We sell bearing and bush tools to small garages and farm workshops, and those customers keep asking for a press to use them in. We want a floor-standing, hand-worked hydraulic shop press for fitting and removing bearings, and for bending and straightening.

1. Force: the 20-tonne class, so 196 kN at the tool. Full force is needed a few times a day, not in production.
2. The tool travels at least 125 mm under power and goes back up by itself when released.
3. It takes work up to 750 mm tall and 450 mm wide, and every lower height without a gap in the range. A 90 mm shaft must pass down through the table.
4. One person works it, with no more than 450 N at the hand at full force. There is no electricity or compressed air.
5. The user must not be able to load it beyond 125% of its rating.
6. Floor space is 760 x 660 mm with any loose handle taken off. Nothing may rise above 1,800 mm in use, because of shelving.
7. The complete press weighs no more than 75 kg, so that two people can set it up.
8. It can be fixed down with the M10 floor anchors our customers already stock.
9. Our tools slip over a plain round spigot of 31.75 mm, 50 mm long.
10. It stands in damp, unheated workshops.
11. We expect 3,000 a year, at a works cost of 450 euros or less.

We are a steel fabricating and machining shop. Our welding fixtures take nothing longer than 1 m, and new tooling must pay for itself within two years.

# The design

## Where 196 kN has to go

The force must close on itself inside the frame, so that the floor carries only weight. A C-frame gives the best access, but 450 mm wide work needs a throat of 225 mm. That puts 196 kN x 0.225 m = 44 kN m into one column, which at two thirds of S355's yield needs about 186 cm³ of section. Two posts share it as a pull of 98 kN each, with far less bending, so I take the H-frame.

A fully welded frame would be about 1.5 m tall, and the fixtures stop at 1 m. So the posts are bolted to a welded beam, and the longest weldment is the 616 mm carriage.

## A jack that must stand upright

A cylinder hung upside down from the beam would need a separate pump and hose, because a jack with its own tank draws oil from the bottom. The cost aim rules out the extra unit. Instead an upright bottle jack rides on a carriage and pushes up against the beam, so its base and the tool spigot go down. The 31.75 mm spigot stands directly under the jack, so the carriage bar is not bent by the main load. The spigot sees 196 kN / 792 mm² = 248 MPa, and is 42CrMo4.

Two tension springs lift the carriage again. Each pulls about 180 N when the jack is closed. Some 15 kg hangs on them, or 150 N, which leaves about 210 N to push the oil back.

## Bore, plunger and arm

A 60 mm bore needs 196 kN / 2,827 mm² = 69 MPa. A 50 mm bore would need 100 MPa, and the bought piston cup is good for 80 MPa. At the root of its lower thread, 72.5 mm across, the cylinder's wall sees about 370 MPa at the bore, so it is 42CrMo4 tube. The plain end below that thread is thinner, but the base fits closely round it and backs it up.

A 12 mm plunger then needs 7.8 kN. The hand works 442 mm from the fulcrum and the plunger 20 mm, a ratio of 22, so the hand gives 355 N before friction. A 14 mm plunger would take 483 N, over the limit. The price is speed: a stroke of 18.6 mm moves the tool 0.74 mm, so full travel takes about 195 strokes. Once the ram is 5 mm out, a screw in it can be run out 60 mm by hand to take up free space.

An overload ball on a 2 mm seat is held by 242 N of spring and opens at 77 MPa, or 111% of rating. At 145 mm of travel the cup uncovers a 0.8 mm hole and the pressure bleeds off, 3 mm before the piston meets the cap.

## Seven places for the bed

The bed hangs on two loose pins in the posts. The places are 130 mm apart, less than the 145 mm stroke, so no height of work is missed. Seven places give 49 to 829 mm between the plates and the spigot. Six would stop at 699 mm. An eighth would add 130 mm of post for reach that nobody asked for.

The two bed channels stand 104 mm apart and pass outside the posts. Spread over the 200 mm of the two arbor plates, full load puts 225 MPa into them; as a point load it puts in 273 MPa. The beam's C4 x 7.25 section would see about 370 MPa under that point load and yield, so the bed has a heavier one of its own.

The pins are 22.2 mm. Each end carries 49 kN about 9.9 mm from the middle of the post's flange, which bends the pin at 450 MPa. S355 would yield, so they are 42CrMo4.

## Beam and posts

The beam uses two C4 x 7.25 channels, with a thrust plate below, a bridge between and a cover above. At the end of the thrust plate, 177 mm from the bolts, each channel sees about 232 MPa before the cover's help is counted. Four M16 bolts a post carry 24.5 kN each.

A post has 800 mm² left at a pin hole, so the mean stress is 122 MPa. The pull is off the section's centre, and I estimate a peak of two thirds of yield.

## Feet too short to stand alone

The feet are 595 mm long, which fits the floor space. A level pull on the raised handle, about 1.55 m up, tips the free-standing press at 98 kg x 9.81 x 0.30 m / 1.55 m, or about 186 N. Feet long enough for a 450 N pull would break the footprint, so each foot has two 11 mm holes for M10 anchors, and the press must be anchored.

## Making 3,000 a year

Posts, channels, feet and tubes are sawn from section, and their holes drilled in jigs. Plates are laser cut. Braces, spreader tabs, links and the yoke are stamped, as I expect simple dies to pay back at these numbers; that sum is still to be done. The holes in these parts keep a web wider than the sheet is thick.

The jack base has bosses and crossing oil ways. Milling it from a block would waste about half of the metal, so it is sand cast in ductile iron with at least 2° of draft and 2.5 mm of stock on the sole and the deck. Its oil ways are straight drillings, closed where they break out. The tank is deep drawn. Cylinder, ram, cap, pump and screws are turned, and the bore is honed. Alloy steel goes where high stress or hard contact calls for it.

Seals, balls, plugs, clevis pins and fasteners are bought, nearly all in standard sizes. Frame parts are powder coated and bed pins zinc plated against damp.

## Putting it together

The jack is built first: valves and plugs into the base, then pump, plunger and links, cylinder, ram, tank and cap. It is filled, bled, and its overload valve set.

Spreader, posts, feet and braces are bolted together. Pins go in, then bed and carriage are lowered over the open tops of the posts. The jack is screwed to its seat, the beam bolted on and the springs hooked in. Plates and handle come last, and a thumb screw locks the handle in.

## Check against the brief

1. Force: 196 kN, met by the sums above. The welded beam is sized for occasional full loads, not for production cycling; its life is to be tested.
2. Travel: met, 145 mm. Spring return is to be tested with cold oil.
3. Work: met, 829 mm tall, 510 mm between posts, 104 mm through the bed. At the worst height between two places only 15 mm of stroke is left after contact, or 75 mm with the screw run out.
4. Hand force: 355 N calculated, with 95 N left for friction; to be tested. One person must also move the bed, about 18 kg without its plates, one end at a time, which is to be tried at all seven places.
5. Overload: 111% as set; to be tested on each jack.
6. Space: met, 682 x 595 mm on the floor. The frame is 1,496 mm tall and the raised handle reaches about 1,600 mm.
7. Mass: missed. I aimed at 69 kg, but with sections and plates that bear the full load the press weighs 98 kg, before a screen is added. I keep the strength, and set-up needs a lifting aid or delivery in pieces. Will the buyer accept that weight if it comes in pieces that two people can bolt together?
8. Anchors: met, with two 11 mm holes in each foot for M10.
9. Spigot: 31.75 mm in bare steel and 54 mm long. The powder coat adds to the diameter, at 0.08 mm a side some 0.16 mm, so the spigot is masked from it and oiled instead. The fit of the tools is to be tested.
10. Damp: coated and plated, the bare spigot oiled; to be tested.
11. Cost: not costed. Sawn sections, the cast base and the single hydraulic unit serve it, but the bed's section is made to order. Before release the press, screen included, must be costed against the 450 euros. The dies, the tank's drawing tools, the casting pattern and any rolls for the bed's section must be set against what they save in two years, or 6,000 presses.

Other weak spots remain. With all the load on one arbor plate, a thickness of 15.88 mm would come close to yield and the plate might snap. Both are 20 mm thick, which cuts the stress to (15.88 / 20)² = 0.63 of that for 1.3 kg more and 4 mm less height for the work. Bearing pressure under the bed pins reaches about 0.8 of the posts' yield. A handle that is just pushed in could slide out of its socket, so an M6 thumb screw in the socket's side enters a hole in it, at mid-height, where bending stresses the tube least. Five turns free the handle to work the release screw. It still falls if let go when raised, so it must be lowered first.

There is no guard, only slow movement. A bearing can burst under load, so a clear polycarbonate screen must stand before the work, clear of the handle's swing, at some weight and cost. That need is missed. I have still to work out how the screen covers everything from the spigot to the plates at all seven places, how it opens for the work and the bed pins, and, by trial, how thick it must be to stop a piece of a burst ring. The model that follows lacks this screen, and can't be released without it.

design.py (build123d, millimetres) builds the pieces and their assembly, and ends with product, the parts list, where each made piece names the folder of its shop programs. Part 1 of 2:

FILE: design.py
"""20 t H-frame shop press: a bolted channel frame, a pinned bed, and a bottle jack on a spring-returned carriage."""
from math import acos, asin, atan2, cos, degrees, hypot, radians, sin, sqrt, tan

from build123d import *


# Frame
HEIGHT, POST_X, STROKE, RATED = 1496, 303, 145, 196000
CHANNEL_H, TOE_R = 101.6, 2.8  # a channel's section is: width, web, flange at its root, flange at its toe, root radius
POST_WEB, POST_FLANGE, BEAM_WEB, BED_WEB = 4.8, 7.9, 8.2, 9.5
POST_SECTION = (47.6, POST_WEB, POST_FLANGE, POST_FLANGE, 6)  # parallel flanges, on which the nuts sit flat
BEAM_SECTION = (43.7, BEAM_WEB, 10.5, 4.6, 7)  # C4 x 7.25
BED_SECTION = (47.6, BED_WEB, 16, 6.4, 7)  # a heavier section, made to order, which bears the rated load at 225 MPa
POST_Y, BEAM_Z = CHANNEL_H / 2, HEIGHT - CHANNEL_H / 2
HOLE_X, HOLE_D, HOLE_Z, HOLE_PITCH, HOLES = 282.5, 24, 82, 130, 7
M16_HOLE, M10_HOLE, M8_HOLE = 17.5, 11, 8.4  # ISO 273
BEAM_BOLT_X, BEAM_BOLT_Z = 280.5, 22.5  # heads and nuts clear the root radii
BEAM_GAP = CHANNEL_H + 0.8  # room for the coat; the bolts spring the posts' flanges out against the beam
BEAM_HOLES = [(x, z) for x in (-BEAM_BOLT_X, BEAM_BOLT_X) for z in (-BEAM_BOLT_Z, BEAM_BOLT_Z)]
THRUST_L, THRUST_W, THRUST_T = 206, 180, 9.53
THRUST_Z = HEIGHT - CHANNEL_H - THRUST_T
RING_D, RING_BORE, RING_MOUTH, RING_H = 69.85, 50.8, 66, 12.7
RING_FLARE = [(RING_MOUTH, 0), (RING_BORE, (RING_MOUTH - RING_BORE) / 2)]  # leads the saddle in
BRIDGE_T, BRIDGE_H, COVER_L, COVER_T = 25.4, 88.9, 340, 6.35  # the bridge backs the thrust plate, the cover ties the channels above it
FOOT_L, FOOT_W, FOOT_WALL, FOOT_SLOPE = 595, 38.1, 4, 36
FOOT_BOLT_Y, FOOT_BOLT_Z, BRACE_Y, BRACE_Z = 21, 25, 218, 283
ANCHOR_X, ANCHOR_Y = 21, 265  # for M10 floor anchors
BRACE_W, BRACE_T, BRACE_END, BRACE_R, BRACE_TOE, BRACE_TOE_R, BRACE_SLOT = 30, 3.04, 14, 3, 20, 13, 28
PACKING = (10.5, 25, FOOT_WALL)  # DIN 7349 washer between brace and post
BRACE_SPAN = hypot(BRACE_Y - FOOT_BOLT_Y, BRACE_Z - FOOT_BOLT_Z)
SPREADER_W, SPREADER_WALL = 28.575, 3
TAB_L, TAB_H, TAB_T, TAB_R = 72, 40, 3.04, 3
SPREADER_L = 2 * (POST_X - POST_WEB - TAB_T)

# Bed
PIN_D, PIN_L, PIN_CHAMFER, BED_PLACE = 22.225, 245, 1.5, 5
PIN_Z = HOLE_Z + BED_PLACE * HOLE_PITCH - (HOLE_D - PIN_D) / 2
BED_Z, BED_GAP, TIE_X = PIN_Z + (PIN_D + CHANNEL_H) / 2, 104, 241
BED_HOLES = [(-TIE_X, 0), (TIE_X, 0)]
SPACER_D, SPACER_WALL = 23.812, 3.4  # their bolts are tightened to 120 N m
PLATE_W, PLATE_L, PLATE_T, PLATE_R = 100, 200, 20, 2  # one plate alone bears the rated load

# Carriage
JACK_H = 235
JACK_Z = THRUST_Z - JACK_H
SEAT_L, SEAT_W, SEAT_T, SEAT_R = 190, 164, 4.76, 3
JACK_SCREWS = [(side * 24, 63) for side in (-1, 1)]  # they keep the jack over the nose
BAR_TOP, BAR_W, BAR_H, BAR_WALL, BAR_R = JACK_Z - SEAT_T, 88.9, 47.625, 3, 4
GUIDE_X, GUIDE_LEG, GUIDE_H, GUIDE_T, GUIDE_R, GUIDE_GAP = 246, 62, 40, 4.76, 5, 103.6
NOSE_D, NOSE_L, NOSE_HOLE, NOSE_CHAMFER = 31.75, 102, 32, 0.8
SPRING_X, SPRING_L, SPRING_COILS, SPRING_TENSION = 198, 344, 57, 110  # close wound, with initial tension: each pulls 180 N closed, 540 N with ram and screw right out
SPRING_D, SPRING_WIRE = 36, 4.2
SPRING_FREE = SPRING_COILS * SPRING_WIRE + 2 * (SPRING_D - SPRING_WIRE)
SPRING_Z = BAR_TOP + 3.5
EYE_WIRE, EYE_R, EYE_LEG, EYE_HOLE = 4, 6, 8, 4.2
EYE_Z = SPRING_Z + (SPRING_WIRE + EYE_WIRE) / 2 - EYE_R
ROD_D = 9.525  # upper spring anchor
ROD_Z = SPRING_Z + SPRING_L - (SPRING_WIRE + ROD_D) / 2

# Jack base; heights count from its sole
SOLE_L, SOLE_W, SOLE_T, SOLE_R, DRAFT, STOCK = 124, 144, 8, 16, 2, 2.5
SHELL_D, SHELL_T, DECK_Z, SPIGOT_Z, FLOOR_Z = 111, 2.28, 40, 55, 28
SPIGOT_D, SPIGOT_GROOVE_D, SPIGOT_GROOVE_Z, GROOVE_W = 106, 101.8, 45, 3.8  # O-ring 101 x 3
SPIGOT = [(SPIGOT_D, DECK_Z), (SPIGOT_D, SPIGOT_Z - 1), (SPIGOT_D - 1, SPIGOT_Z)]
SOCKET_THREAD, SOCKET_CORE, SOCKET_RELIEF_D, SOCKET_RELIEF, FINE_PITCH = 75, 72.9, 75.5, (38, 41), 2  # M75 x 2
PILOT_BORE, GLAND_W, BACKUP_T = 70, 4, 1.4  # a gland takes an O-ring of 2 cord, 90 Shore, and its back-up ring
SOCKET_BORE = [(SOCKET_CORE, SPIGOT_Z), (SOCKET_CORE, SOCKET_RELIEF[0]), (PILOT_BORE + 1.4, SOCKET_RELIEF[0]), (PILOT_BORE, SOCKET_RELIEF[0] - 2), (PILOT_BORE, FLOOR_Z)]
PUMP_X, PUMP_FACE, PUMP_BOSS_W, PUMP_BOSS_R = 76, 91, 32, 11
LUG_W, LUG_Y, LUG_END, STEP_W, STEP_Z = 19, 22, 33, 6, 17  # the boss is stepped back, so that the links stand upright
VALVE_FACE, VALVE_BOSS, PAD = -69, (14.5, 54, 35), (-61, 38, 37)  # boss: middle, width, height; pad: face, width, height
RIB_ANGLE, RIB_W, RIB_TOP, RIB_END, CAST_R = 57, 9, 24, 80, 4
SCREW_SPOT_D, SCREW_SPOT_Z = 14, 6.5  # spot faces for the jack's screws

# Oil ways
PUMP_THREAD, PUMP_PITCH, PUMP_FLOOR, PUMP_TAP_Z = 20, 1.5, 25, 27.3
BALL_D, POCKET_D, INLET_DEPTH, OUTLET_DEPTH, WAY_D, DROP_D, GALLERY_D = 6, 7, 4.7, 6, 4, 3, 6
WAY_DRILL, WAY_REAMED = 3.8, 4  # each seat is reamed round, and coined with a ball before the jack is built
TANK_R, SUCTION_Y, SUCTION_Z, DELIVERY_Y, DELIVERY_Z, DROP_Y = 44.5, -3.5, 13, 6.5, 7.5, 5.3
OUTLET_X, OUTLET_LIFT = 30, 1.65  # the cylinder's rim covers half of the pocket and cages the ball
INLET, OUTLET = (PUMP_X, SUCTION_Y, PUMP_FLOOR, INLET_DEPTH, SUCTION_Z), (OUTLET_X, DELIVERY_Y, FLOOR_Z, OUTLET_DEPTH, DELIVERY_Z)
PLUG_THREAD, PLUG_PITCH, PLUG_TAP, PLUG_DEPTH = 8, 1, 9.5, 11
RELEASE_Z, RELEASE_PICKUP, RELEASE_THREAD, RELEASE_PITCH = 22, -24, 10, 1
GLAND_D, GLAND_MOUTH, GLAND_DEPTH, RELEASE_TAP, RELEASE_DEPTH, RELEASE_TURNS = 12, 13.8, 9, 24.5, 28.5, 14
GLAND_CONE = GLAND_MOUTH / 2 / tan(radians(30))
RELIEF_X, RELIEF_Z, RELIEF_PICKUP, RELIEF_THREAD, RELIEF_PITCH = 25, 19, -4, 12, 1.5
SPOT_D, SPOT_DEPTH, RELIEF_TAP, RELIEF_DEPTH, RELIEF_SEAT, RELIEF_BALL = 18, 3, 31, 49, 2, 3
INSERT_THREAD, INSERT_PITCH, INSERT_TAP, INSERT_FLOOR, FEED_D = 10, 1, 57.3, 59, 5.5  # the overload valve's seat screws in on a copper ring
INSERT_L, INSERT_KEY, INSERT_DRILL, INSERT_SOCKET, INSERT_SEAL = 8.5, 5, 5.1, 4, (5.7, 8, 1)
INSERT_OUTSIDE = [(8.4, 0), (8.4, 1.5), (INSERT_THREAD, 2.3), (INSERT_THREAD, INSERT_L)]
VALVE_WAYS = [(x, feed, -sqrt(TANK_R**2 - x**2), z) for x, feed, z in ((0, RELEASE_PICKUP, RELEASE_Z), (RELIEF_X, RELIEF_PICKUP, RELIEF_Z))]
VALVE_SPRING_D, VALVE_SPRING_WIRE, VALVE_SPRING_L, VALVE_SPRING_FREE, VALVE_SPRING_COILS = 10, 2, 18, 21.8, 5  # opens at 77 MPa
POINT = tan(radians(31)) / 2  # length of a 118 degree drill point per mm of diameter

# Jack body and ram; half sections are (diameter, height)
SHELL_H, SHOULDER_R, CROWN_R, CROWN_D, SHELL_HOLE = 165, 36, 7, 81, 75.4
SHELL_MOUTH = [(SHELL_D - 2 * SHELL_T + 1.8, 0), (SHELL_D - 2 * SHELL_T - 0.4, 3)]  # 20 degree lead-in for the O-ring
FILLER_D, FILLER_Z = 8, 130
BORE, CYLINDER_D, CYLINDER_L, CAP_THREAD = 60, 76.2, 176, 68  # cap thread M68 x 2
PILOT_D, PILOT_L, PILOT_GROOVE = PILOT_BORE - 0.06, 11, (67, 2, 2 + GLAND_W)  # O-ring 66 x 2, which seals however lightly the cylinder is screwed home
FOOT_THREAD, NECK_THREAD = (PILOT_L, 30), (CYLINDER_L, 159)
CYLINDER_FOOT = [(PILOT_D - 1, 0), (PILOT_D, 0.5), (PILOT_D, PILOT_L), (SOCKET_THREAD - 3, PILOT_L), (SOCKET_THREAD, PILOT_L + 1.5), (SOCKET_THREAD, 34), (CYLINDER_D, 34)]
CYLINDER_NECK = [(CYLINDER_D, 155), (CAP_THREAD, 155), (CAP_THREAD, CYLINDER_L - 1.5), (CAP_THREAD - 3, CYLINDER_L)]
CYLINDER_MOUTH = [(BORE + 2, CYLINDER_L), (BORE, CYLINDER_L - 3)]
CAP_Z, CAP_H, CAP_D, SKIRT_D, SKIRT_H, HEX_Z, HEX_AF = 189, 31, 82, 75, 17.5, 24, 65
CAP_STOP, CAP_RELIEF_D, CAP_RELIEF_Z, CAP_BORE, CAP_GROOVE_D, CAP_GROOVE_Z, CAP_VENT = 16, 68.5, 11, 50, 55.1, 20.5, (2, 12.5)
CAP_OUTSIDE = [(SKIRT_D - 2, 0), (SKIRT_D, 1), (SKIRT_D, SKIRT_H), (CAP_D, SKIRT_H), (CAP_D, HEX_Z - 1)]
CAP_CROWN = [(CAP_D - 2, HEX_Z), (74, HEX_Z), (74, CAP_H - 1.5), (68, CAP_H)]
RAM_D, RAM_BORE, RAM_L, RAM_CHAMFER, TIGHT = 49.85, 34.925, 158, 0.4, 0.08
PISTON_SEAT, SLEEVE_SEAT, SLEEVE_H = 36, 44, 33  # the sleeve stands on the floor of its seat, flush with the ram's end
RAM_SEATS = [(PISTON_SEAT, 17), (SLEEVE_SEAT, SLEEVE_H)]
PISTON_D, CUP_D, CUP_Z, CUP_W, CUP_H = BORE - 0.08, 50, 4.5, 7.3, 7
RAM_TRAVEL = STROKE + 3  # the cup has passed the bypass hole, and the pressure is gone, before the piston meets the cap
PISTON_H = CAP_Z + CAP_STOP - RAM_TRAVEL - FLOOR_Z
BYPASS = [(3, 4.5), (0.8, (CYLINDER_D - BORE) / 2 + 0.5)]  # diameter, depth; the pinhole's inner edge is rounded with a brush hone
BYPASS_Z = STROKE + CUP_Z + CUP_W - 0.8 * CUP_H
PISTON_NOSE = [(30, 0), (30, 2), (53, 2), (55, 3), (55, CUP_Z)]
PISTON_LAND = [(PISTON_D, CUP_Z + CUP_W), (PISTON_D, PISTON_H)]
PISTON_SPIGOT = [(PISTON_SEAT + TIGHT, PISTON_H), (PISTON_SEAT + TIGHT, PISTON_H + 13), (PISTON_SEAT - 1, PISTON_H + 15)]
SCREW_D, SCREW_PITCH, EXTENSION, SADDLE_D, SADDLE_H, SLEEVE_MOUTH = 30, 3.5, 60, 49, 20, 31  # M30
TOMMY_D, TOMMY_DEPTH, TOMMY_Z, TOMMY_HOLES = 5, 7, 4.3, 4  # below the locator ring: a bar turns the saddle once the ram is 5 out
TOMMY_WAYS = [Vector(1, 0, 0).rotate(Axis.Z, k * 360 / TOMMY_HOLES) for k in range(TOMMY_HOLES)]
SLEEVE_OUTSIDE = [(SLEEVE_SEAT - 0.8, 0), (SLEEVE_SEAT + TIGHT, 2), (SLEEVE_SEAT + TIGHT, SLEEVE_H)]
TAIL_D, TAIL_L, TAIL_PIN, CROSS_PIN = 25, 8, 5, 4  # a spring pin through the plain tail stops the screw
SCREW_L = SLEEVE_H + EXTENSION + TAIL_PIN + CROSS_PIN / 2
SCREW_RELIEF = (25.4, SCREW_L - 7, SCREW_L)
SCREW_SHANK = [(TAIL_D - 1, 0), (TAIL_D, 0.5), (TAIL_D, TAIL_L), (SCREW_D, TAIL_L + 2.5), (SCREW_D, SCREW_L)]
SADDLE_RIM = [(SADDLE_D, SCREW_L), (SADDLE_D, SCREW_L + SADDLE_H - 1), (SADDLE_D - 2, SCREW_L + SADDLE_H)]
RAM_Z, SADDLE_Z = FLOOR_Z + PISTON_H, JACK_H - SADDLE_H - SCREW_L

# Pump and handle; the lever counts from the plunger's pin
PUMP_D, PUMP_L, PUMP_Z, PUMP_AF, PUMP_FLAT = 22, 51.5, PUMP_FLOOR + 1.5, 19, 10
PUMP_OUTSIDE = [(18, 0), (18, 3.2), (PUMP_THREAD, 4.2), (PUMP_THREAD, 18), (PUMP_D, 19), (PUMP_D, PUMP_L - 0.5), (PUMP_D - 1, PUMP_L)]
PUMP_BORE, PUMP_DRILL, PUMP_DEPTH, PUMP_THREADED = 12, 11.8, 44, (3.2, 15.5)
PUMP_MOUTH = [(PUMP_BORE + 1.2, PUMP_L), (PUMP_BORE, PUMP_L - 1)]
PUMP_GROOVE = (15.3, 36, 36 + GLAND_W)  # diameter, from, to; O-ring 11.5 x 2, which holds oil in and air out
PLUNGER_D, PLUNGER_L, HEAD_D, HEAD_H, HEAD_PIN = PUMP_BORE - 0.04, 42, 15.5, 22, 15
PLUNGER_OUTSIDE = [(PLUNGER_D - 1.5, 0), (PLUNGER_D, 2), (PLUNGER_D, PLUNGER_L), (HEAD_D, PLUNGER_L), (HEAD_D, PLUNGER_L + HEAD_H - 1.5), (HEAD_D - 3, PLUNGER_L + HEAD_H)]
PIVOT_D, PIVOT_HOLE, PIVOT_Z = 8, 8.1, PUMP_Z + PUMP_L + HEAD_PIN  # ISO 2341 pins
LEVER_ARM, HANDLE_DIP, HANDLE_SWING, PUMP_STROKE = 20, 18, 57.2, 18.6
YOKE_GAP, YOKE_T, YOKE_R, YOKE_UP, YOKE_DOWN, YOKE_FRONT, YOKE_BACK, YOKE_CORNER = 16.2, 3.04, 3, 12, 10, -13, 30, 4
LINK_L, LINK_W, LINK_T, LINK_X = 70, 18, 3.04, YOKE_GAP / 2 + YOKE_T + 0.2
FULCRUM_Y, FULCRUM_Z = LEVER_ARM * cos(radians(HANDLE_DIP)), PIVOT_Z + LEVER_ARM * sin(radians(HANDLE_DIP))
LUG_Z = FULCRUM_Z - sqrt(LINK_L**2 - (LUG_Y - FULCRUM_Y) ** 2)
SOCKET_D, SOCKET_WALL, SOCKET_L, STOP_Y = 26.9, 2.6, 62, 24
SOCKET_Z = YOKE_UP + YOKE_T + SOCKET_D / 2
HANDLE_D, HANDLE_WALL, HANDLE_L, HANDLE_CHAMFER, NOTCH_W, NOTCH_L = 20.637, 3.7, 490, 1, 6, 8
HANDLE_Y = STOP_Y - CROSS_PIN / 2 + NOTCH_L
CATCH_Y, CATCH_D, CATCH_L, CATCH_HOLE, CATCH_NUT, CATCH_FREE, CATCH_TURNS = -15, 6, 12, 7, 5.2, 5, 13  # a thumb screw at the handle's side, where bending stresses it least
GRIP_D, GRIP_L, GRIP_END, GRIP_HOLE, GRIP_BORE = 25, 82, 3, 7, 19.9

# Release screw and overload valve
STEM_D, STEM_L, STEM_PIN, STEM_THREAD, STEM_GROOVE = 11.9, 34.5, 29.5, (2.5, 14.5), (8.8, 18.2, 20.8)  # O-ring 8.5 x 2
STEM_SHOULDER = STEM_THREAD[1] + 2
STEM_RELIEF = (8.4, STEM_THREAD[1], STEM_SHOULDER)
STEM_OUTSIDE = [(6, 0), (7, 0.5), (7, STEM_THREAD[0]), (RELEASE_THREAD, 4), (RELEASE_THREAD, STEM_SHOULDER), (STEM_D - 1, STEM_SHOULDER), (STEM_D, STEM_SHOULDER + 0.5), (STEM_D, STEM_L - 1), (STEM_D - 2, STEM_L)]
HOLDER_D, HOLDER_T, HOLDER_STEM, HOLDER_L, DIMPLE_D, SETTING_L = 9.3, 7, 5.6, 11, 3, 12
HOLDER_HEAD = [(4, 0), (4, 3.5), (HOLDER_D, 5), (HOLDER_D, HOLDER_T)]

# Carrying bail
BAIL_Z, BAIL_GAP, BAIL_L, BAIL_W, BAIL_T, BAIL_R, BAIL_HOLE = 177, 113, 88, 10.5, 3.04, 3, 4.3
BAIL_LEAN = degrees(atan2(BAIL_W / 2, BAIL_L) + asin(SHELL_D / 2 / hypot(BAIL_L, BAIL_W / 2)))  # it rests on the shell
BAIL_SWING = degrees(acos((BAIL_Z - JACK_H) / hypot(BAIL_L + BAIL_T, BAIL_W / 2)) - atan2(BAIL_W / 2, BAIL_L + BAIL_T)) - BAIL_LEAN  # up to the thrust plate
STUD_D, STUD_L, STUD_HEAD, STUD_K = 4, 4.6, 8, 1.6

UP, DOWN = (Align.CENTER, Align.CENTER, Align.MIN), (Align.CENTER, Align.CENTER, Align.MAX)


def turned(*sections):
    """A body of revolution about z from half sections of (diameter, height)."""
    with BuildPart() as body:
        with BuildSketch(Plane.XZ):
            with BuildLine():
                Polyline([(d / 2, z) for section in sections for d, z in section], close=True)
            make_face()
        revolve(axis=Axis.Z)
    return body.part


def tube(d, wall, length):
    with BuildPart() as body:
        Cylinder(d / 2, length, align=UP)
        Hole(d / 2 - wall)
    return body.part


def groove(d, outer, start, end):
    add(turned([(d, start), (outer, start), (outer, end), (d, end)]), mode=Mode.SUBTRACT)


def drill(at, along, d, depth, point=True):
    hole = turned([(0, -2), (d, -2), (d, depth), (0, depth + POINT * d * point)])
    add(Plane(at, z_dir=along) * hole, mode=Mode.SUBTRACT)


def seated(ball, chamber, seat):
    """How far a ball's centre lies past the full diameter of its drilled chamber."""
    return POINT * (chamber - seat) - sqrt(ball**2 - seat**2) / 2


def channel(width, web, root, toe, root_r):
    """Back on the x axis, flanges towards +y."""
    half = CHANNEL_H / 2
    with BuildSketch() as section:
        Rectangle(CHANNEL_H, width, align=(Align.CENTER, Align.MIN))
        Polygon((root - half, web), (half - root, web), (half - toe, width), (toe - half, width), align=None, mode=Mode.SUBTRACT)
        fillet(section.vertices().group_by(Axis.Y)[1], root_r)
        fillet(section.vertices().group_by(Axis.Y)[-1].sort_by(Axis.X)[1:3], TOE_R)
    return section.sketch


def angle(width, wall):
    with BuildSketch() as section:
        Rectangle(width, wall, align=Align.MIN)
        Rectangle(wall, width, align=Align.MIN)
    return section.sketch


def bent_u(gap, height, t, r):
    """Back on the x axis, legs towards +y."""
    with BuildSketch() as section:
        Rectangle(gap + 2 * t, height, align=(Align.CENTER, Align.MIN))
        with Locations((0, t)):
            Rectangle(gap, height, align=(Align.CENTER, Align.MIN), mode=Mode.SUBTRACT)
        fillet(section.vertices().group_by(Axis.Y)[0], r + t)
        fillet(section.vertices().filter_by_position(Axis.Y, t - 0.01, t + 0.01), r)
    return section.sketch


PIN_HOLES = [(POST_X - HOLE_X, HOLE_Z + k * HOLE_PITCH) for k in range(HOLES)]
TOP_HOLES = [(POST_X - x, BEAM_Z + z) for x, z in BEAM_HOLES if x > 0]
WEB_HOLES = [(y, z) for z in (FOOT_BOLT_Z, BRACE_Z) for y in (-FOOT_BOLT_Y, FOOT_BOLT_Y)]
FOOT_HOLES = [-BRACE_Y, -FOOT_BOLT_Y, FOOT_BOLT_Y, BRACE_Y]
ANCHOR_HOLES = [(ANCHOR_X, -ANCHOR_Y), (ANCHOR_X, ANCHOR_Y)]
EYE_HOLES = [(x, y) for x in (-SPRING_X, SPRING_X) for y in (-EYE_R, EYE_R)]


def make_post():
    with BuildPart() as post:
        extrude(channel(*POST_SECTION), HEIGHT)
        with BuildSketch(Plane.YZ):
            for d, places in ((HOLE_D, PIN_HOLES), (M16_HOLE, TOP_HOLES)):
                with Locations(places):
                    Circle(d / 2)
        extrude(amount=CHANNEL_H, both=True, mode=Mode.SUBTRACT)
        with BuildSketch(Plane.XZ), Locations(WEB_HOLES):
            Circle(M10_HOLE / 2)
        extrude(amount=-POST_WEB, mode=Mode.SUBTRACT)
    return post.part


def cross_channel(section, holes):
    with BuildPart() as member:
        with BuildSketch(Plane.YZ):
            add(channel(*section))
        extrude(amount=POST_X, both=True)
        with Locations(holes):
            Hole(M16_HOLE / 2)
    return member.part


def make_beam_channel():
    return cross_channel(BEAM_SECTION, BEAM_HOLES)


def make_bed_channel():
    return cross_channel(BED_SECTION, BED_HOLES)


def make_thrust_plate():
    with BuildPart() as plate:
        with BuildSketch():
            RectangleRounded(THRUST_L, THRUST_W, PLATE_R)
        extrude(amount=THRUST_T)
    return plate.part


def make_locator_ring():
    return turned(RING_FLARE, [(RING_BORE, RING_H), (RING_D, RING_H), (RING_D, 0)])


def make_bridge():
    with BuildPart() as bridge:
        Box(BRIDGE_T, BEAM_GAP, BRIDGE_H)
    return bridge.part


def make_beam_cover():
    with BuildPart() as cover:
        with BuildSketch():
            RectangleRounded(COVER_L, BEAM_GAP, PLATE_R)
        extrude(amount=COVER_T)
    return cover.part


def make_spring_rod():
    with BuildPart() as rod:
        Cylinder(ROD_D / 2, BEAM_GAP)
    return rod.part


def make_foot():
    with BuildPart() as foot:
        with BuildSketch(Plane.XZ):
            add(angle(FOOT_W, FOOT_WALL))
        extrude(amount=FOOT_L / 2, both=True)
        with BuildSketch(Plane.YZ):
            Trapezoid(FOOT_L, FOOT_W, 90 - FOOT_SLOPE, align=(Align.CENTER, Align.MIN))
            with Locations([(y, FOOT_BOLT_Z) for y in FOOT_HOLES]):
                Circle(M10_HOLE / 2, mode=Mode.SUBTRACT)
        extrude(amount=FOOT_W, mode=Mode.INTERSECT)
        with Locations(ANCHOR_HOLES):
            Hole(M10_HOLE / 2)
    return foot.part


def make_brace():
    with BuildPart() as brace:
        with BuildSketch() as outline:
            with Locations((0, (BRACE_TOE - BRACE_END) / 2)):
                Rectangle(BRACE_W, BRACE_END + BRACE_SPAN + BRACE_TOE)
            fillet(outline.vertices().group_by(Axis.Y)[0], BRACE_R)
            fillet(outline.vertices().group_by(Axis.Y)[-1], BRACE_TOE_R)
            with Locations((0, -BRACE_SPAN / 2)):
                Circle(M10_HOLE / 2, mode=Mode.SUBTRACT)
            with Locations((0, BRACE_SPAN / 2)):  # the slot lets the post be set plumb
                SlotOverall(BRACE_SLOT, M10_HOLE, rotation=90, mode=Mode.SUBTRACT)
        extrude(amount=BRACE_T)
    return brace.part


def make_spreader():
    with BuildPart() as spreader:
        with BuildSketch(Plane.YZ):
            add(angle(SPREADER_W, SPREADER_WALL))
        extrude(amount=SPREADER_L / 2, both=True)
    return spreader.part


def make_spreader_tab():
    with BuildPart() as tab:
        with BuildSketch():
            RectangleRounded(TAB_H, TAB_L, TAB_R, align=(Align.MIN, Align.CENTER))
            with Locations((FOOT_BOLT_Z, -FOOT_BOLT_Y), (FOOT_BOLT_Z, FOOT_BOLT_Y)):
                Circle(M10_HOLE / 2, mode=Mode.SUBTRACT)
        extrude(amount=TAB_T)
    return tab.part


def make_bed_pin():
    with BuildPart() as pin:
        Cylinder(PIN_D / 2, PIN_L)
        chamfer(pin.edges().filter_by(GeomType.CIRCLE), PIN_CHAMFER)
    return pin.part


def make_bed_spacer():
    return tube(SPACER_D, SPACER_WALL, BED_GAP)


def make_arbor_plate():
    with BuildPart() as plate:
        with BuildSketch():
            RectangleRounded(PLATE_W, PLATE_L, PLATE_R, align=(Align.MIN, Align.CENTER))
        extrude(amount=PLATE_T)
    return plate.part


def make_carriage_bar():
    with BuildPart() as bar:
        with BuildSketch(Plane.YZ):
            RectangleRounded(BAR_W, BAR_H, BAR_R)
            RectangleRounded(BAR_W - 2 * BAR_WALL, BAR_H - 2 * BAR_WALL, BAR_R - BAR_WALL, mode=Mode.SUBTRACT)
        extrude(amount=GUIDE_X, both=True)
        Hole(NOSE_HOLE / 2)
        with Locations([(x, y, BAR_H / 2) for x, y in EYE_HOLES]):
            Hole(EYE_HOLE / 2, BAR_WALL)
    return bar.part


def make_carriage_guide():
    with BuildPart() as guide:
        with BuildSketch(Plane.YZ):
            add(bent_u(GUIDE_GAP, GUIDE_LEG, GUIDE_T, GUIDE_R))
        extrude(amount=GUIDE_H / 2, both=True)
    return guide.part


def make_jack_seat():
    with BuildPart() as seat:
        with BuildSketch():
            RectangleRounded(SEAT_L, SEAT_W, SEAT_R)
            with Locations(JACK_SCREWS):
                Circle(M8_HOLE / 2, mode=Mode.SUBTRACT)
        extrude(amount=SEAT_T)
    return seat.part


def make_press_nose():
    with BuildPart() as nose:
        Cylinder(NOSE_D / 2, NOSE_L, align=UP)
        chamfer(nose.edges().filter_by(GeomType.CIRCLE), NOSE_CHAMFER)
    return nose.part


def make_spring_eye():
    with BuildPart() as eye:
        with BuildLine(Plane.YZ):
            Line((-EYE_R, -EYE_LEG), (-EYE_R, 0))
            ThreePointArc((-EYE_R, 0), (0, EYE_R), (EYE_R, 0))
            Line((EYE_R, 0), (EYE_R, -EYE_LEG))
        with BuildSketch(Plane((0, -EYE_R, -EYE_LEG))):
            Circle(EYE_WIRE / 2)
        sweep()
    return eye.part


def make_return_spring():
    r = (SPRING_D - SPRING_WIRE) / 2
    with BuildPart() as spring:
        with BuildLine(Plane.XZ):
            Line((r, 2 * r), (0, 2 * r))
            CenterArc((0, r), r, 90, 270)
        with BuildSketch(Plane((r, 0, 2 * r), z_dir=(1, 0, 0))):
            Circle(SPRING_WIRE / 2)
        sweep()
        split(bisect_by=Plane.XY)
        mirror(about=Plane.XY.offset(SPRING_L / 2))
        with Locations((0, 0, 2 * r - 1)):  # envelope of the coils
            add(tube(SPRING_D, SPRING_WIRE, SPRING_L - 4 * r + 2))
    return spring.part


def arched_boss(width, height, reach):
    """A drafted boss with a rounded top that stands out from the jack's axis along -y."""
    with BuildPart() as boss:
        with BuildSketch():
            Rectangle(width, reach, align=(Align.CENTER, Align.MAX))
        extrude(amount=height, taper=DRAFT)
        fillet(boss.edges().filter_by(Axis.Y).group_by(Axis.Z)[-1], 11)
        fillet(boss.faces().sort_by(Axis.Y)[0].edges().sort_by(Axis.Z)[1:], 1.5)
    return boss.part


def corner_ribs():
    with BuildPart() as ribs:
        with BuildSketch(Plane.XY.offset(SOLE_T - 1)):
            SlotOverall(2 * RIB_END, RIB_W)
        extrude(amount=RIB_TOP, taper=2 * DRAFT)
        add(turned([(0, 0), (2 * RIB_END + 2, 0), (2 * RIB_END + 2, SOLE_T + 3), (SHELL_D, RIB_TOP), (0, RIB_TOP)]), mode=Mode.INTERSECT)
    return ribs.part


def base_casting():
    """The jack base as cast, with stock on the sole, the deck, the spigot and the pump's face."""
    lean = tan(radians(DRAFT))
    spread, reach = (DECK_Z + STOCK) * lean, PUMP_FACE + STOCK + 1
    with BuildPart() as casting:
        with BuildSketch(Plane.XY.offset(-STOCK)) as plan:  # collar, pump boss and link lug
            Circle(SHELL_D / 2 + spread)
            with Locations((0, -STEP_W / 2)):
                RectangleRounded(reach, PUMP_BOSS_W - STEP_W + 2 * spread, PUMP_BOSS_R, align=(Align.MIN, Align.CENTER))
            with Locations((PUMP_X, 0)):
                RectangleRounded(LUG_W + 2 * spread, LUG_END + spread, CAST_R, align=(Align.CENTER, Align.MIN))
            fillet(plan.vertices().filter_by_position(Axis.X, 0, SOLE_L / 2), CAST_R)
        extrude(amount=DECK_Z + 2 * STOCK, taper=DRAFT)
        with BuildSketch(Plane.XY.offset(DECK_Z + STOCK)):
            Circle(SPIGOT_D / 2 + 2)
        extrude(amount=SPIGOT_Z - DECK_Z, taper=DRAFT)
        with BuildSketch(Plane.XY.offset(-STOCK)):  # sole, with a web to the lug
            RectangleRounded(SOLE_L, SOLE_W, SOLE_R)
            Rectangle(PUMP_X, LUG_END - CAST_R, align=Align.MIN)
        extrude(amount=SOLE_T + STOCK, taper=DRAFT)
        ledge = casting.edges().filter_by_position(Axis.Z, SOLE_T - 0.01, SOLE_T + 0.01)
        fillet(ledge.filter_by(lambda e: hypot((e @ 0.5).X, (e @ 0.5).Y) < SOLE_L / 2 - 1), CAST_R - 1)
        for feature, turn in ((arched_boss(*PAD[1:], -PAD[0]), -90), (corner_ribs(), RIB_ANGLE), (corner_ribs(), -RIB_ANGLE)):
            add(feature, rotation=(0, 0, turn))
            fillet(casting.edges(Select.NEW), CAST_R / 2)
        with Locations((VALVE_BOSS[0], 0)):
            add(arched_boss(*VALVE_BOSS[1:], -VALVE_FACE + RELEASE_Z * lean))
        with BuildSketch(Plane.XY.offset(-STOCK)):  # below the links the boss has its full width, round the delivery gallery
            RectangleRounded(reach, PUMP_BOSS_W / 2 + spread, CAST_R, align=Align.MIN)
        extrude(amount=STEP_Z + STOCK, taper=DRAFT)
    return casting.part


def make_jack_base():
    down, back, left = (0, 0, -1), (0, 1, 0), (-1, 0, 0)
    with BuildPart() as base:
        add(base_casting())
        split(bisect_by=Plane.XY)
        split(bisect_by=Plane.YZ.offset(PUMP_FACE), keep=Keep.BOTTOM)
        add(turned([(250, DECK_Z)], SPIGOT, [(0, SPIGOT_Z), (0, 60), (250, 60)]), mode=Mode.SUBTRACT)
        groove(SPIGOT_GROOVE_D, SHELL_D, SPIGOT_GROOVE_Z, SPIGOT_GROOVE_Z + GROOVE_W)
        # cylinder socket
        add(turned(SOCKET_BORE, [(0, FLOOR_Z), (0, SPIGOT_Z)]), mode=Mode.SUBTRACT)
        drill((0, 0, SPIGOT_Z), down, SOCKET_THREAD, SPIGOT_Z - SOCKET_RELIEF[0], point=False)
        groove(SOCKET_CORE, SOCKET_RELIEF_D, *SOCKET_RELIEF)
        # pump port
        drill((PUMP_X, 0, DECK_Z), down, PUMP_THREAD - PUMP_PITCH, DECK_Z - PUMP_FLOOR, point=False)
        drill((PUMP_X, 0, DECK_Z), down, PUMP_THREAD, DECK_Z - PUMP_TAP_Z, point=False)
        # inlet and outlet valves, each over its plugged gallery
        for (x, y, floor, pocket, z), d, end in ((INLET, WAY_D, TANK_R), (OUTLET, GALLERY_D, OUTLET_X)):
            drill((x, y, floor), down, POCKET_D, pocket)
            drill((x, y, floor), down, WAY_DRILL, floor - z)
            drill((x, y, floor), down, WAY_D, pocket + WAY_REAMED, point=False)
            drill((PUMP_FACE, y, z), left, d, PUMP_FACE - end + 2)
            drill((PUMP_FACE, y, z), left, PLUG_THREAD - PLUG_PITCH, PLUG_DEPTH)
            drill((PUMP_FACE, y, z), left, PLUG_THREAD, PLUG_TAP, point=False)
        drill((TANK_R, SUCTION_Y, SPIGOT_Z), down, WAY_D, SPIGOT_Z - SUCTION_Z)
        drill((PUMP_X, DROP_Y, PUMP_FLOOR), down, DROP_D, PUMP_FLOOR - DELIVERY_Z)
        # release valve
        mouth = (0, VALVE_FACE, RELEASE_Z)
        drill(mouth, back, GLAND_D, GLAND_DEPTH, point=False)
        drill(mouth, back, RELEASE_THREAD, RELEASE_TAP, point=False)
        drill(mouth, back, RELEASE_THREAD - RELEASE_PITCH, RELEASE_DEPTH)
        drill(mouth, back, WAY_DRILL, RELEASE_PICKUP - VALVE_FACE + 1)
        drill(mouth, back, WAY_D, RELEASE_DEPTH + WAY_REAMED, point=False)
        with Locations(Plane(mouth, z_dir=back).offset(-1)):  # lead-in for the stem's O-ring
            Cone(GLAND_MOUTH / 2 + tan(radians(30)), 0, GLAND_CONE + 1, align=UP, mode=Mode.SUBTRACT)
        # overload valve
        mouth = (RELIEF_X, VALVE_FACE, RELIEF_Z)
        drill(mouth, back, SPOT_D, SPOT_DEPTH, point=False)
        drill(mouth, back, RELIEF_THREAD, RELIEF_TAP, point=False)
        drill(mouth, back, RELIEF_THREAD - RELIEF_PITCH, RELIEF_DEPTH)
        drill(mouth, back, INSERT_THREAD, INSERT_TAP, point=False)
        drill(mouth, back, INSERT_THREAD - INSERT_PITCH, INSERT_FLOOR, point=False)
        drill(mouth, back, FEED_D, RELIEF_PICKUP - VALVE_FACE + 2)
        # both take oil from the cylinder's floor and return it to the reservoir
        for x, pickup, outlet, z in VALVE_WAYS:
            drill((x, pickup, FLOOR_Z), down, DROP_D, FLOOR_Z - z + 1)
            drill((x, outlet, SPIGOT_Z), down, WAY_D, SPIGOT_Z - z)
        drill((PUMP_FACE, LUG_Y, LUG_Z), left, PIVOT_HOLE, 2 * (PUMP_FACE - PUMP_X))
        for x, y in JACK_SCREWS:
            drill((x, y, SOLE_T), down, SCREW_SPOT_D, SOLE_T - SCREW_SPOT_Z, point=False)
            drill((x, y, SOLE_T), down, M8_HOLE, SOLE_T + 1)
    return base.part


def shell_form(inset):
    """The drawn cup, solid, with its surface set in from the outside by inset."""
    r, reach = SHELL_D / 2, SHOULDER_R - CROWN_R
    across = CROWN_D / 2 - (r - SHOULDER_R)
    rise = sqrt(reach**2 - across**2)
    centre = Vector(r - SHOULDER_R, SHELL_H - CROWN_R - rise)
    blend = centre + Vector(across, rise) * ((SHOULDER_R - inset) / reach)
    with BuildPart() as form:
        with BuildSketch(Plane.XZ):
            with BuildLine():
                wall = Polyline((CROWN_D / 2, SHELL_H - inset), (0, SHELL_H - inset), (0, 0), (r - inset, 0), (r - inset, centre.Y))
                RadiusArc(blend, wall @ 1, SHOULDER_R - inset)
                RadiusArc(wall @ 0, blend, CROWN_R - inset)
            make_face()
        revolve(axis=Axis.Z)
    return form.part


def make_reservoir_shell():
    with BuildPart() as shell:
        add(shell_form(0))
        add(shell_form(SHELL_T), mode=Mode.SUBTRACT)
        add(turned(SHELL_MOUTH, [(0, SHELL_MOUTH[1][1]), (0, 0)]), mode=Mode.SUBTRACT)
        Hole(SHELL_HOLE / 2)
        drill((0, SHELL_D / 2, FILLER_Z), (0, -1, 0), FILLER_D, 2 * SHELL_T)
    return shell.part


def make_cylinder():
    with BuildPart() as cylinder:
        add(turned(CYLINDER_FOOT, CYLINDER_NECK, CYLINDER_MOUTH, [(BORE, 0)]))
        groove(PILOT_GROOVE[0], CYLINDER_D, *PILOT_GROOVE[1:])
        for d, depth in BYPASS:
            drill((0, CYLINDER_D / 2, BYPASS_Z), (0, -1, 0), d, depth)
    return cylinder.part


def make_top_cap():
    with BuildPart() as cap:
        add(turned(CAP_OUTSIDE, CAP_CROWN, [(CAP_BORE, CAP_H), (CAP_BORE, CAP_STOP), (CAP_THREAD, CAP_STOP), (CAP_THREAD, 0)]))
        groove(CAP_BORE, CAP_RELIEF_D, CAP_RELIEF_Z, CAP_STOP)
        groove(CAP_BORE - 1, CAP_GROOVE_D, CAP_GROOVE_Z, CAP_GROOVE_Z + GROOVE_W)
        with BuildSketch(Plane.XY.offset(HEX_Z)):
            Circle(CAP_D / 2)
            RegularPolygon(HEX_AF / 2, 6, major_radius=False, mode=Mode.SUBTRACT)
        extrude(amount=CAP_H, mode=Mode.SUBTRACT)
        drill((0, SKIRT_D / 2, CAP_VENT[1]), (0, -1, 0), CAP_VENT[0], 5)  # vents the room above the piston
    return cap.part


def make_piston():
    return turned([(0, 0)], PISTON_NOSE, [(CUP_D, CUP_Z), (CUP_D, CUP_Z + CUP_W)], PISTON_LAND, PISTON_SPIGOT, [(0, PISTON_SPIGOT[-1][1])])


def make_ram():
    with BuildPart() as ram:
        Cylinder(RAM_D / 2, RAM_L, align=UP)
        Hole(RAM_BORE / 2)
        for end, (d, depth) in zip((0, RAM_L), RAM_SEATS):
            with Locations((0, 0, end)):
                Hole(d / 2, depth)
        rims = ram.edges().filter_by(GeomType.CIRCLE).group_by(Axis.Z)
        chamfer(rims[0] + rims[-1], RAM_CHAMFER)
    return ram.part


def make_ram_sleeve():
    return turned(SLEEVE_OUTSIDE, [(SLEEVE_MOUTH, SLEEVE_H), (SCREW_D, SLEEVE_H - 0.5), (SCREW_D, 0)])


def make_saddle_screw():
    with BuildPart() as screw:
        add(turned([(0, 0)], SCREW_SHANK, SADDLE_RIM, [(0, SCREW_L + SADDLE_H)]))
        groove(SCREW_RELIEF[0], SADDLE_D, *SCREW_RELIEF[1:])
        drill((TAIL_D / 2, 0, TAIL_PIN), (-1, 0, 0), CROSS_PIN, TAIL_D + 1)
        for way in TOMMY_WAYS:
            drill(way * SADDLE_D / 2 + (0, 0, SCREW_L + TOMMY_Z), -way, TOMMY_D, TOMMY_DEPTH)
    return screw.part


def make_pump_body():
    with BuildPart() as body:
        add(turned(PUMP_OUTSIDE, PUMP_MOUTH, [(PUMP_BORE, PUMP_L - PUMP_DEPTH), (WAY_D, PUMP_L - PUMP_DEPTH), (WAY_D, 0)]))
        drill((0, 0, PUMP_L), (0, 0, -1), PUMP_DRILL, PUMP_DEPTH + 1)
        groove(PUMP_DRILL, *PUMP_GROOVE)
        with BuildSketch(Plane.XY.offset(PUMP_L)):  # spanner flats
            Circle(PUMP_D)
            Rectangle(PUMP_AF, 2 * PUMP_D, mode=Mode.SUBTRACT)
        extrude(amount=-PUMP_FLAT, mode=Mode.SUBTRACT)
    return body.part


def make_plunger():
    with BuildPart() as plunger:
        add(turned([(0, 0)], PLUNGER_OUTSIDE, [(0, PLUNGER_L + HEAD_H)]))
        with Locations(Location((0, 0, PLUNGER_L + HEAD_PIN), (0, 90, 0))):
            Hole(PIVOT_HOLE / 2)
    return plunger.part


def make_release_screw():
    with BuildPart() as screw:
        add(turned([(0, 0)], STEM_OUTSIDE, [(0, STEM_L)]))
        groove(STEM_GROOVE[0], GLAND_D, *STEM_GROOVE[1:])
        groove(STEM_RELIEF[0], GLAND_D, *STEM_RELIEF[1:])
        with Locations(Location((0, 0, STEM_PIN), (0, 90, 0))):
            Hole(CROSS_PIN / 2)
    return screw.part


def make_overload_seat():
    with BuildPart() as seat:
        add(turned(INSERT_OUTSIDE, [(RELIEF_SEAT, INSERT_L), (RELIEF_SEAT, 0)]))
        drill((0, 0, INSERT_L), (0, 0, -1), INSERT_DRILL, INSERT_SOCKET)
        with BuildSketch(Plane.XY.offset(INSERT_L)):
            RegularPolygon(INSERT_KEY / 2, 6, major_radius=False)
        extrude(amount=0.5 - INSERT_SOCKET, mode=Mode.SUBTRACT)
    return seat.part


def make_ball_holder():
    with BuildPart() as holder:
        add(turned([(0, 0)], HOLDER_HEAD, [(HOLDER_STEM, HOLDER_T), (HOLDER_STEM, HOLDER_L), (0, HOLDER_L)]))
        drill((0, 0, 0), (0, 0, 1), DIMPLE_D, 0)
    return holder.part


def make_valve_spring():
    return tube(VALVE_SPRING_D, VALVE_SPRING_WIRE, VALVE_SPRING_L)  # envelope of the coils


def make_socket_yoke():
    with BuildPart() as yoke:
        with BuildSketch(Plane.XZ.offset(-YOKE_BACK)), Locations((0, YOKE_UP + YOKE_T)):
            add(bent_u(YOKE_GAP, YOKE_T + YOKE_UP + YOKE_DOWN, YOKE_T, YOKE_R), rotation=180)
        extrude(amount=YOKE_BACK - YOKE_FRONT)
        chamfer(yoke.edges().filter_by(Axis.X).group_by(Axis.Z)[0], YOKE_CORNER)
        with Locations([Location((0, y, 0), (0, 90, 0)) for y in (0, LEVER_ARM)]):
            Hole(PIVOT_HOLE / 2)
    return yoke.part


def make_handle_socket():
    with BuildPart() as socket:
        Cylinder(SOCKET_D / 2, SOCKET_L)
        Hole(SOCKET_D / 2 - SOCKET_WALL)
        drill((SOCKET_D / 2, 0, -CATCH_Y), (-1, 0, 0), CATCH_HOLE, 2 * SOCKET_WALL)
        with Locations(Location((0, 0, -STOP_Y), (0, 90, 0))):
            Hole(CROSS_PIN / 2)
    return socket.part


def make_swing_link():
    with BuildPart() as link:
        with BuildSketch():
            SlotCenterToCenter(LINK_L, LINK_W, rotation=90)
            with GridLocations(0, LINK_L, 1, 2):
                Circle(PIVOT_HOLE / 2, mode=Mode.SUBTRACT)
        extrude(amount=LINK_T)
    return link.part


def make_handle():
    with BuildPart() as handle:
        Cylinder(HANDLE_D / 2, HANDLE_L, align=UP)
        chamfer(handle.edges().sort_by(Axis.Z)[0], HANDLE_CHAMFER)
        Hole(HANDLE_D / 2 - HANDLE_WALL)
        with Locations(Location((0, 0, HANDLE_Y - CATCH_Y), (0, 90, 0))):  # through both walls, so that the handle fits either way up
            Hole(CATCH_HOLE / 2)
        with BuildSketch(Plane.YZ):  # takes the release screw's cross pin
            SlotOverall(2 * NOTCH_L, NOTCH_W, rotation=90)
        extrude(amount=HANDLE_D, both=True, mode=Mode.SUBTRACT)
    return handle.part


def make_grip():
    with BuildPart() as grip:
        Cylinder(GRIP_D / 2, GRIP_L, align=UP)
        fillet(grip.edges().sort_by(Axis.Z)[-1], 2)
        Cylinder(GRIP_BORE / 2, GRIP_L - GRIP_END, align=UP, mode=Mode.SUBTRACT)
        Hole(GRIP_HOLE / 2)
    return grip.part


def make_bail():
    with BuildPart() as bail:
        with BuildSketch(Plane.XZ), Locations((0, -BAIL_L - BAIL_T)):
            add(bent_u(BAIL_GAP, BAIL_L + BAIL_W, BAIL_T, BAIL_R))
        extrude(amount=BAIL_W, both=True)
        with BuildSketch(Plane.YZ):
            SlotCenterPoint((0, -BAIL_L), (0, 0), BAIL_W)
            Circle(BAIL_HOLE / 2, mode=Mode.SUBTRACT)
        extrude(amount=BAIL_GAP, both=True, mode=Mode.INTERSECT)
    return bail.part


def make_bail_stud():
    with BuildPart() as stud:
        Cylinder(STUD_D / 2, STUD_L, align=UP)
        with Locations((0, 0, STUD_L)):
            Cylinder(STUD_HEAD / 2, STUD_K, align=UP)
        chamfer(stud.edges().sort_by(Axis.Z)[-1], STUD_K / 2)
    return stud.part


# Bought parts
def hexagon(flats, height):
    with BuildPart() as head:
        with BuildSketch():
            RegularPolygon(flats / 2, 6, major_radius=False)
        extrude(amount=height)
        edge = flats / 15
        add(turned([(0, 0), (0.97 * flats, 0), (1.2 * flats, edge), (1.2 * flats, height - edge), (0.97 * flats, height), (0, height)]), mode=Mode.INTERSECT)
    return head.part


def make_bolt(d, length, flats, height):
    with BuildPart() as bolt:
        add(hexagon(flats, height))
        Cylinder(d / 2, length, align=DOWN)
        chamfer(bolt.edges().sort_by(Axis.Z)[0], 0.6)
    return bolt.part


def make_nut(d, flats, height):
    with BuildPart() as nut:
        add(hexagon(flats, height))
        Hole(d / 2)
    return nut.part


def make_thumb_screw(d, length, head, height):
    """The head's knurl is not drawn."""
    return turned([(0, -length), (d - 1, -length), (d, 0.5 - length), (d, 0), (head, 0), (head, height - 1), (head - 2, height), (0, height)])


def make_washer(bore, d, t):
    return tube(d, (d - bore) / 2, t)


def make_socket_plug(d, length, key, collar=0, height=0):
    with BuildPart() as plug:
        Cylinder(d / 2, length, align=DOWN)
        if collar:
            Cylinder(collar / 2, height, align=UP)
        with BuildSketch(Plane.XY.offset(height)):
            RegularPolygon(key / 2, 6, major_radius=False)
        extrude(amount=-key, mode=Mode.SUBTRACT)
    return plug.part


def make_ball(d):
    with BuildPart() as ball:
        Sphere(d / 2)
    return ball.part


def make_o_ring(bore, cord):
    with BuildPart() as ring:
        Torus((bore + cord) / 2, cord / 2)
    return ring.part


def make_backup_ring(bore, d):
    with BuildPart() as ring:
        add(make_washer(bore, d, BACKUP_T))
        with Locations(Location((d / 2, 0, BACKUP_T / 2), (45, 0, 0))):  # scarf cut
            Box(d - bore + 1, 0.2, 3 * BACKUP_T, mode=Mode.SUBTRACT)
    return ring.part


def make_cup_seal(bore, d, height):
    """The heel lies on z = 0; the lips point down and stand 0.3 into rod and bore."""
    w = d - bore
    return turned([(bore, 0), (d - 0.2, 0), (d - 0.2, -0.4 * height), (d + 0.6, -0.8 * height), (d - 0.2 * w, -height), (d - 0.5 * w, -0.55 * height), (bore + 0.2 * w, -height), (bore - 0.6, -0.8 * height), (bore, -0.4 * height)])


def make_filler_plug():
    return turned([(0, 3), (10, 3), (13, 1.5), (13, 0), (FILLER_D + 1, 0), (FILLER_D + 1, -2.6), (FILLER_D + 2, -2.6), (FILLER_D - 1, -6), (0, -6)])


def make_spring_pin(length):
    with BuildPart() as pin:
        Cylinder(CROSS_PIN / 2, length)
        Hole(CROSS_PIN / 2 - 0.8)
        Box(0.5, CROSS_PIN, length, align=(Align.CENTER, Align.MIN, Align.CENTER), mode=Mode.SUBTRACT)
    return pin.part


def make_clevis_pin(length):
    with BuildPart() as pin:
        add(turned([(0, 3), (12, 3), (14, 2), (14, 0), (PIVOT_D, 0), (PIVOT_D, 1 - length), (PIVOT_D - 1, -length), (0, -length)]))
        with Locations(Location((0, 0, 3.5 - length), (0, 90, 0))):
            Hole(1)
    return pin.part


def make_split_pin():
    with BuildPart() as pin:
        Cylinder(0.9, PIVOT_D + 2)
        with Locations(Location((0, 0, PIVOT_D / 2 + 1.9), (0, 90, 0))):
            Torus(1.3, 0.55)
        with Locations([Location((0, 0, -PIVOT_D / 2 - 0.6), (turn, 0, 0)) for turn in (-60, 60)]):
            Box(1.6, 0.8, 6, align=DOWN)
    return pin.part


if __name__ == "__main__":
    SIDES = (-1, 1)
    FRONT, RIGHT = Rot(90, 0, 0), Rot(0, 90, 0)  # turn a piece's z to -y, to +x
    jack = Pos(0, 0, JACK_Z)
    lever = jack * Pos(PUMP_X, 0, PIVOT_Z) * Rot(HANDLE_DIP, 0, 0)
    catch = lever * Pos(SOCKET_D / 2 + CATCH_NUT, CATCH_Y, SOCKET_Z) * RIGHT
    release_y = VALVE_FACE + RELEASE_DEPTH + seated(BALL_D, RELEASE_THREAD - RELEASE_PITCH, WAY_D)
    release = jack * Pos(0, release_y - BALL_D / 2, RELEASE_Z) * FRONT * Rot(0, 0, -35)
    insert = jack * Pos(RELIEF_X, VALVE_FACE + INSERT_FLOOR - INSERT_SEAL[2], RELIEF_Z) * FRONT
    relief = insert * Pos(0, 0, INSERT_L - INSERT_SOCKET - seated(RELIEF_BALL, INSERT_DRILL, RELIEF_SEAT))
    holder = relief * Pos(0, 0, RELIEF_BALL / 2 / sin(radians(59)) - POINT * DIMPLE_D)
    spot = jack * Pos(RELIEF_X, VALVE_FACE + SPOT_DEPTH, RELIEF_Z) * FRONT
    inlet, outlet = [jack * Pos(x, y, floor - pocket - seated(BALL_D, POCKET_D, WAY_D)) for x, y, floor, pocket, _ in (INLET, OUTLET)]
    link_lean = degrees(asin((LUG_Y - FULCRUM_Y) / LINK_L))
    brace_lean = degrees(asin((BRACE_Y - FOOT_BOLT_Y) / BRACE_SPAN))
    brace_x = POST_X + FOOT_WALL

    def facing(at, way):
        return Plane(at, x_dir=(0, 0, 1), z_dir=way).location

    # Bolts and pins: the place of the head, and the grip or length
    m16 = [(facing((x, -BED_GAP / 2 - BED_WEB, BED_Z), (0, -1, 0)), BED_GAP + 2 * BED_WEB) for x, _ in BED_HOLES]

    beam_bolts = [facing((x, s * (BEAM_GAP / 2 + BEAM_WEB), BEAM_Z + z), (0, s, 0)) for s in SIDES for x, z in BEAM_HOLES]
    beam_grip = BEAM_WEB + BEAM_GAP / 2 - POST_Y + POST_FLANGE
    m10 = [(facing((s * x, t * y, z), (s, 0, 0)), grip) for x, y, z, grip in (
        (brace_x, FOOT_BOLT_Y, FOOT_BOLT_Z, FOOT_WALL + POST_WEB + TAB_T),
        (brace_x + BRACE_T, FOOT_BOLT_Y, BRACE_Z, BRACE_T + FOOT_WALL + POST_WEB),
        (brace_x + BRACE_T, BRACE_Y, FOOT_BOLT_Z, BRACE_T + FOOT_WALL)) for s in SIDES for t in SIDES]
    pivots = [(jack * Pos(PUMP_X + x, y, z), length) for x, y, z, length in (
        (LINK_X + LINK_T, LUG_Y, LUG_Z, 35), (LINK_X + LINK_T, FULCRUM_Y, FULCRUM_Z, 35), (YOKE_GAP / 2 + YOKE_T, 0, PIVOT_Z, 30))]

    assembly = Compound(children=[
        *[Location((s * POST_X, 0, 0), (0, 0, 90 * s)) * make_post() for s in SIDES],  # Post
        *[Rot(0, 0, turn) * Pos(POST_X, 0, 0) * make_foot() for turn in (180, 0)],  # Foot
        *[facing((s * brace_x, t * (BRACE_Y + FOOT_BOLT_Y) / 2, (BRACE_Z + FOOT_BOLT_Z) / 2), (s, 0, 0)) * Rot(0, 0, 90 + s * t * brace_lean) * make_brace() for s in SIDES for t in SIDES],  # Brace
        *[place * Pos(0, 0, -BRACE_T - FOOT_WALL) * make_washer(*PACKING) for place, _ in m10[4:8]],  # Packing washer
        Location((0, 0, (SPREADER_W + SPREADER_WALL) / sqrt(2)), (-135, 0, 0)) * make_spreader(),  # Spreader-1
        *[facing((s * SPREADER_L / 2, 0, 0), (s, 0, 0)) * make_spreader_tab() for s in SIDES],  # Spreader tab
        *[place * make_bolt(10, 30, 16, 6.4) for place, _ in m10[:8]],  # Post bolt
        *[place * make_bolt(10, 25, 16, 6.4) for place, _ in m10[8:]],  # Foot bolt
        *[place * Pos(0, 0, -grip - 2) * make_washer(10.5, 20, 2) for place, grip in m10],  # Washer M10
        *[place * Pos(0, 0, -grip - 2 - 8.4) * make_nut(10, 16, 8.4) for place, grip in m10],  # Nut M10
        *[Location((0, s * BEAM_GAP / 2, BEAM_Z), (-90 * s, 0, 0)) * make_beam_channel() for s in SIDES],  # Beam channel
        Pos(0, 0, HEIGHT - CHANNEL_H + BRIDGE_H / 2) * make_bridge(),  # Bridge-1
        Pos(0, 0, HEIGHT - CHANNEL_H + BRIDGE_H) * make_beam_cover(),  # Beam cover-1
        Pos(0, 0, THRUST_Z) * make_thrust_plate(),  # Thrust plate-1
        Pos(0, 0, THRUST_Z - RING_H) * make_locator_ring(),  # Locator ring-1
        *[Pos(s * SPRING_X, 0, ROD_Z) * FRONT * make_spring_rod() for s in SIDES],  # Spring rod
        *[place * Rot(0, 0, 30) * make_bolt(16, 35, 24, 10) for place in beam_bolts],  # Beam bolt
        *[place * Pos(0, 0, -beam_grip - 14.8) * make_nut(16, 24, 14.8) for place in beam_bolts],  # Beam nut
        *[place * make_bolt(16, 150, 24, 10) for place, _ in m16],  # Tie bolt
        *[place * Pos(0, 0, -grip - 3) * make_washer(17, 30, 3) for place, grip in m16],  # Washer M16
        *[place * Pos(0, 0, -grip - 3 - 14.8) * make_nut(16, 24, 14.8) for place, grip in m16],  # Nut M16
        *[Pos(s * HOLE_X, 0, PIN_Z) * FRONT * make_bed_pin() for s in SIDES],  # Bed pin
        *[Location((0, s * BED_GAP / 2, BED_Z), (-90 * s, 0, 0)) * make_bed_channel() for s in SIDES],  # Bed channel
        *[Pos(x, BED_GAP / 2, BED_Z) * FRONT * make_bed_spacer() for x, _ in BED_HOLES],  # Bed spacer
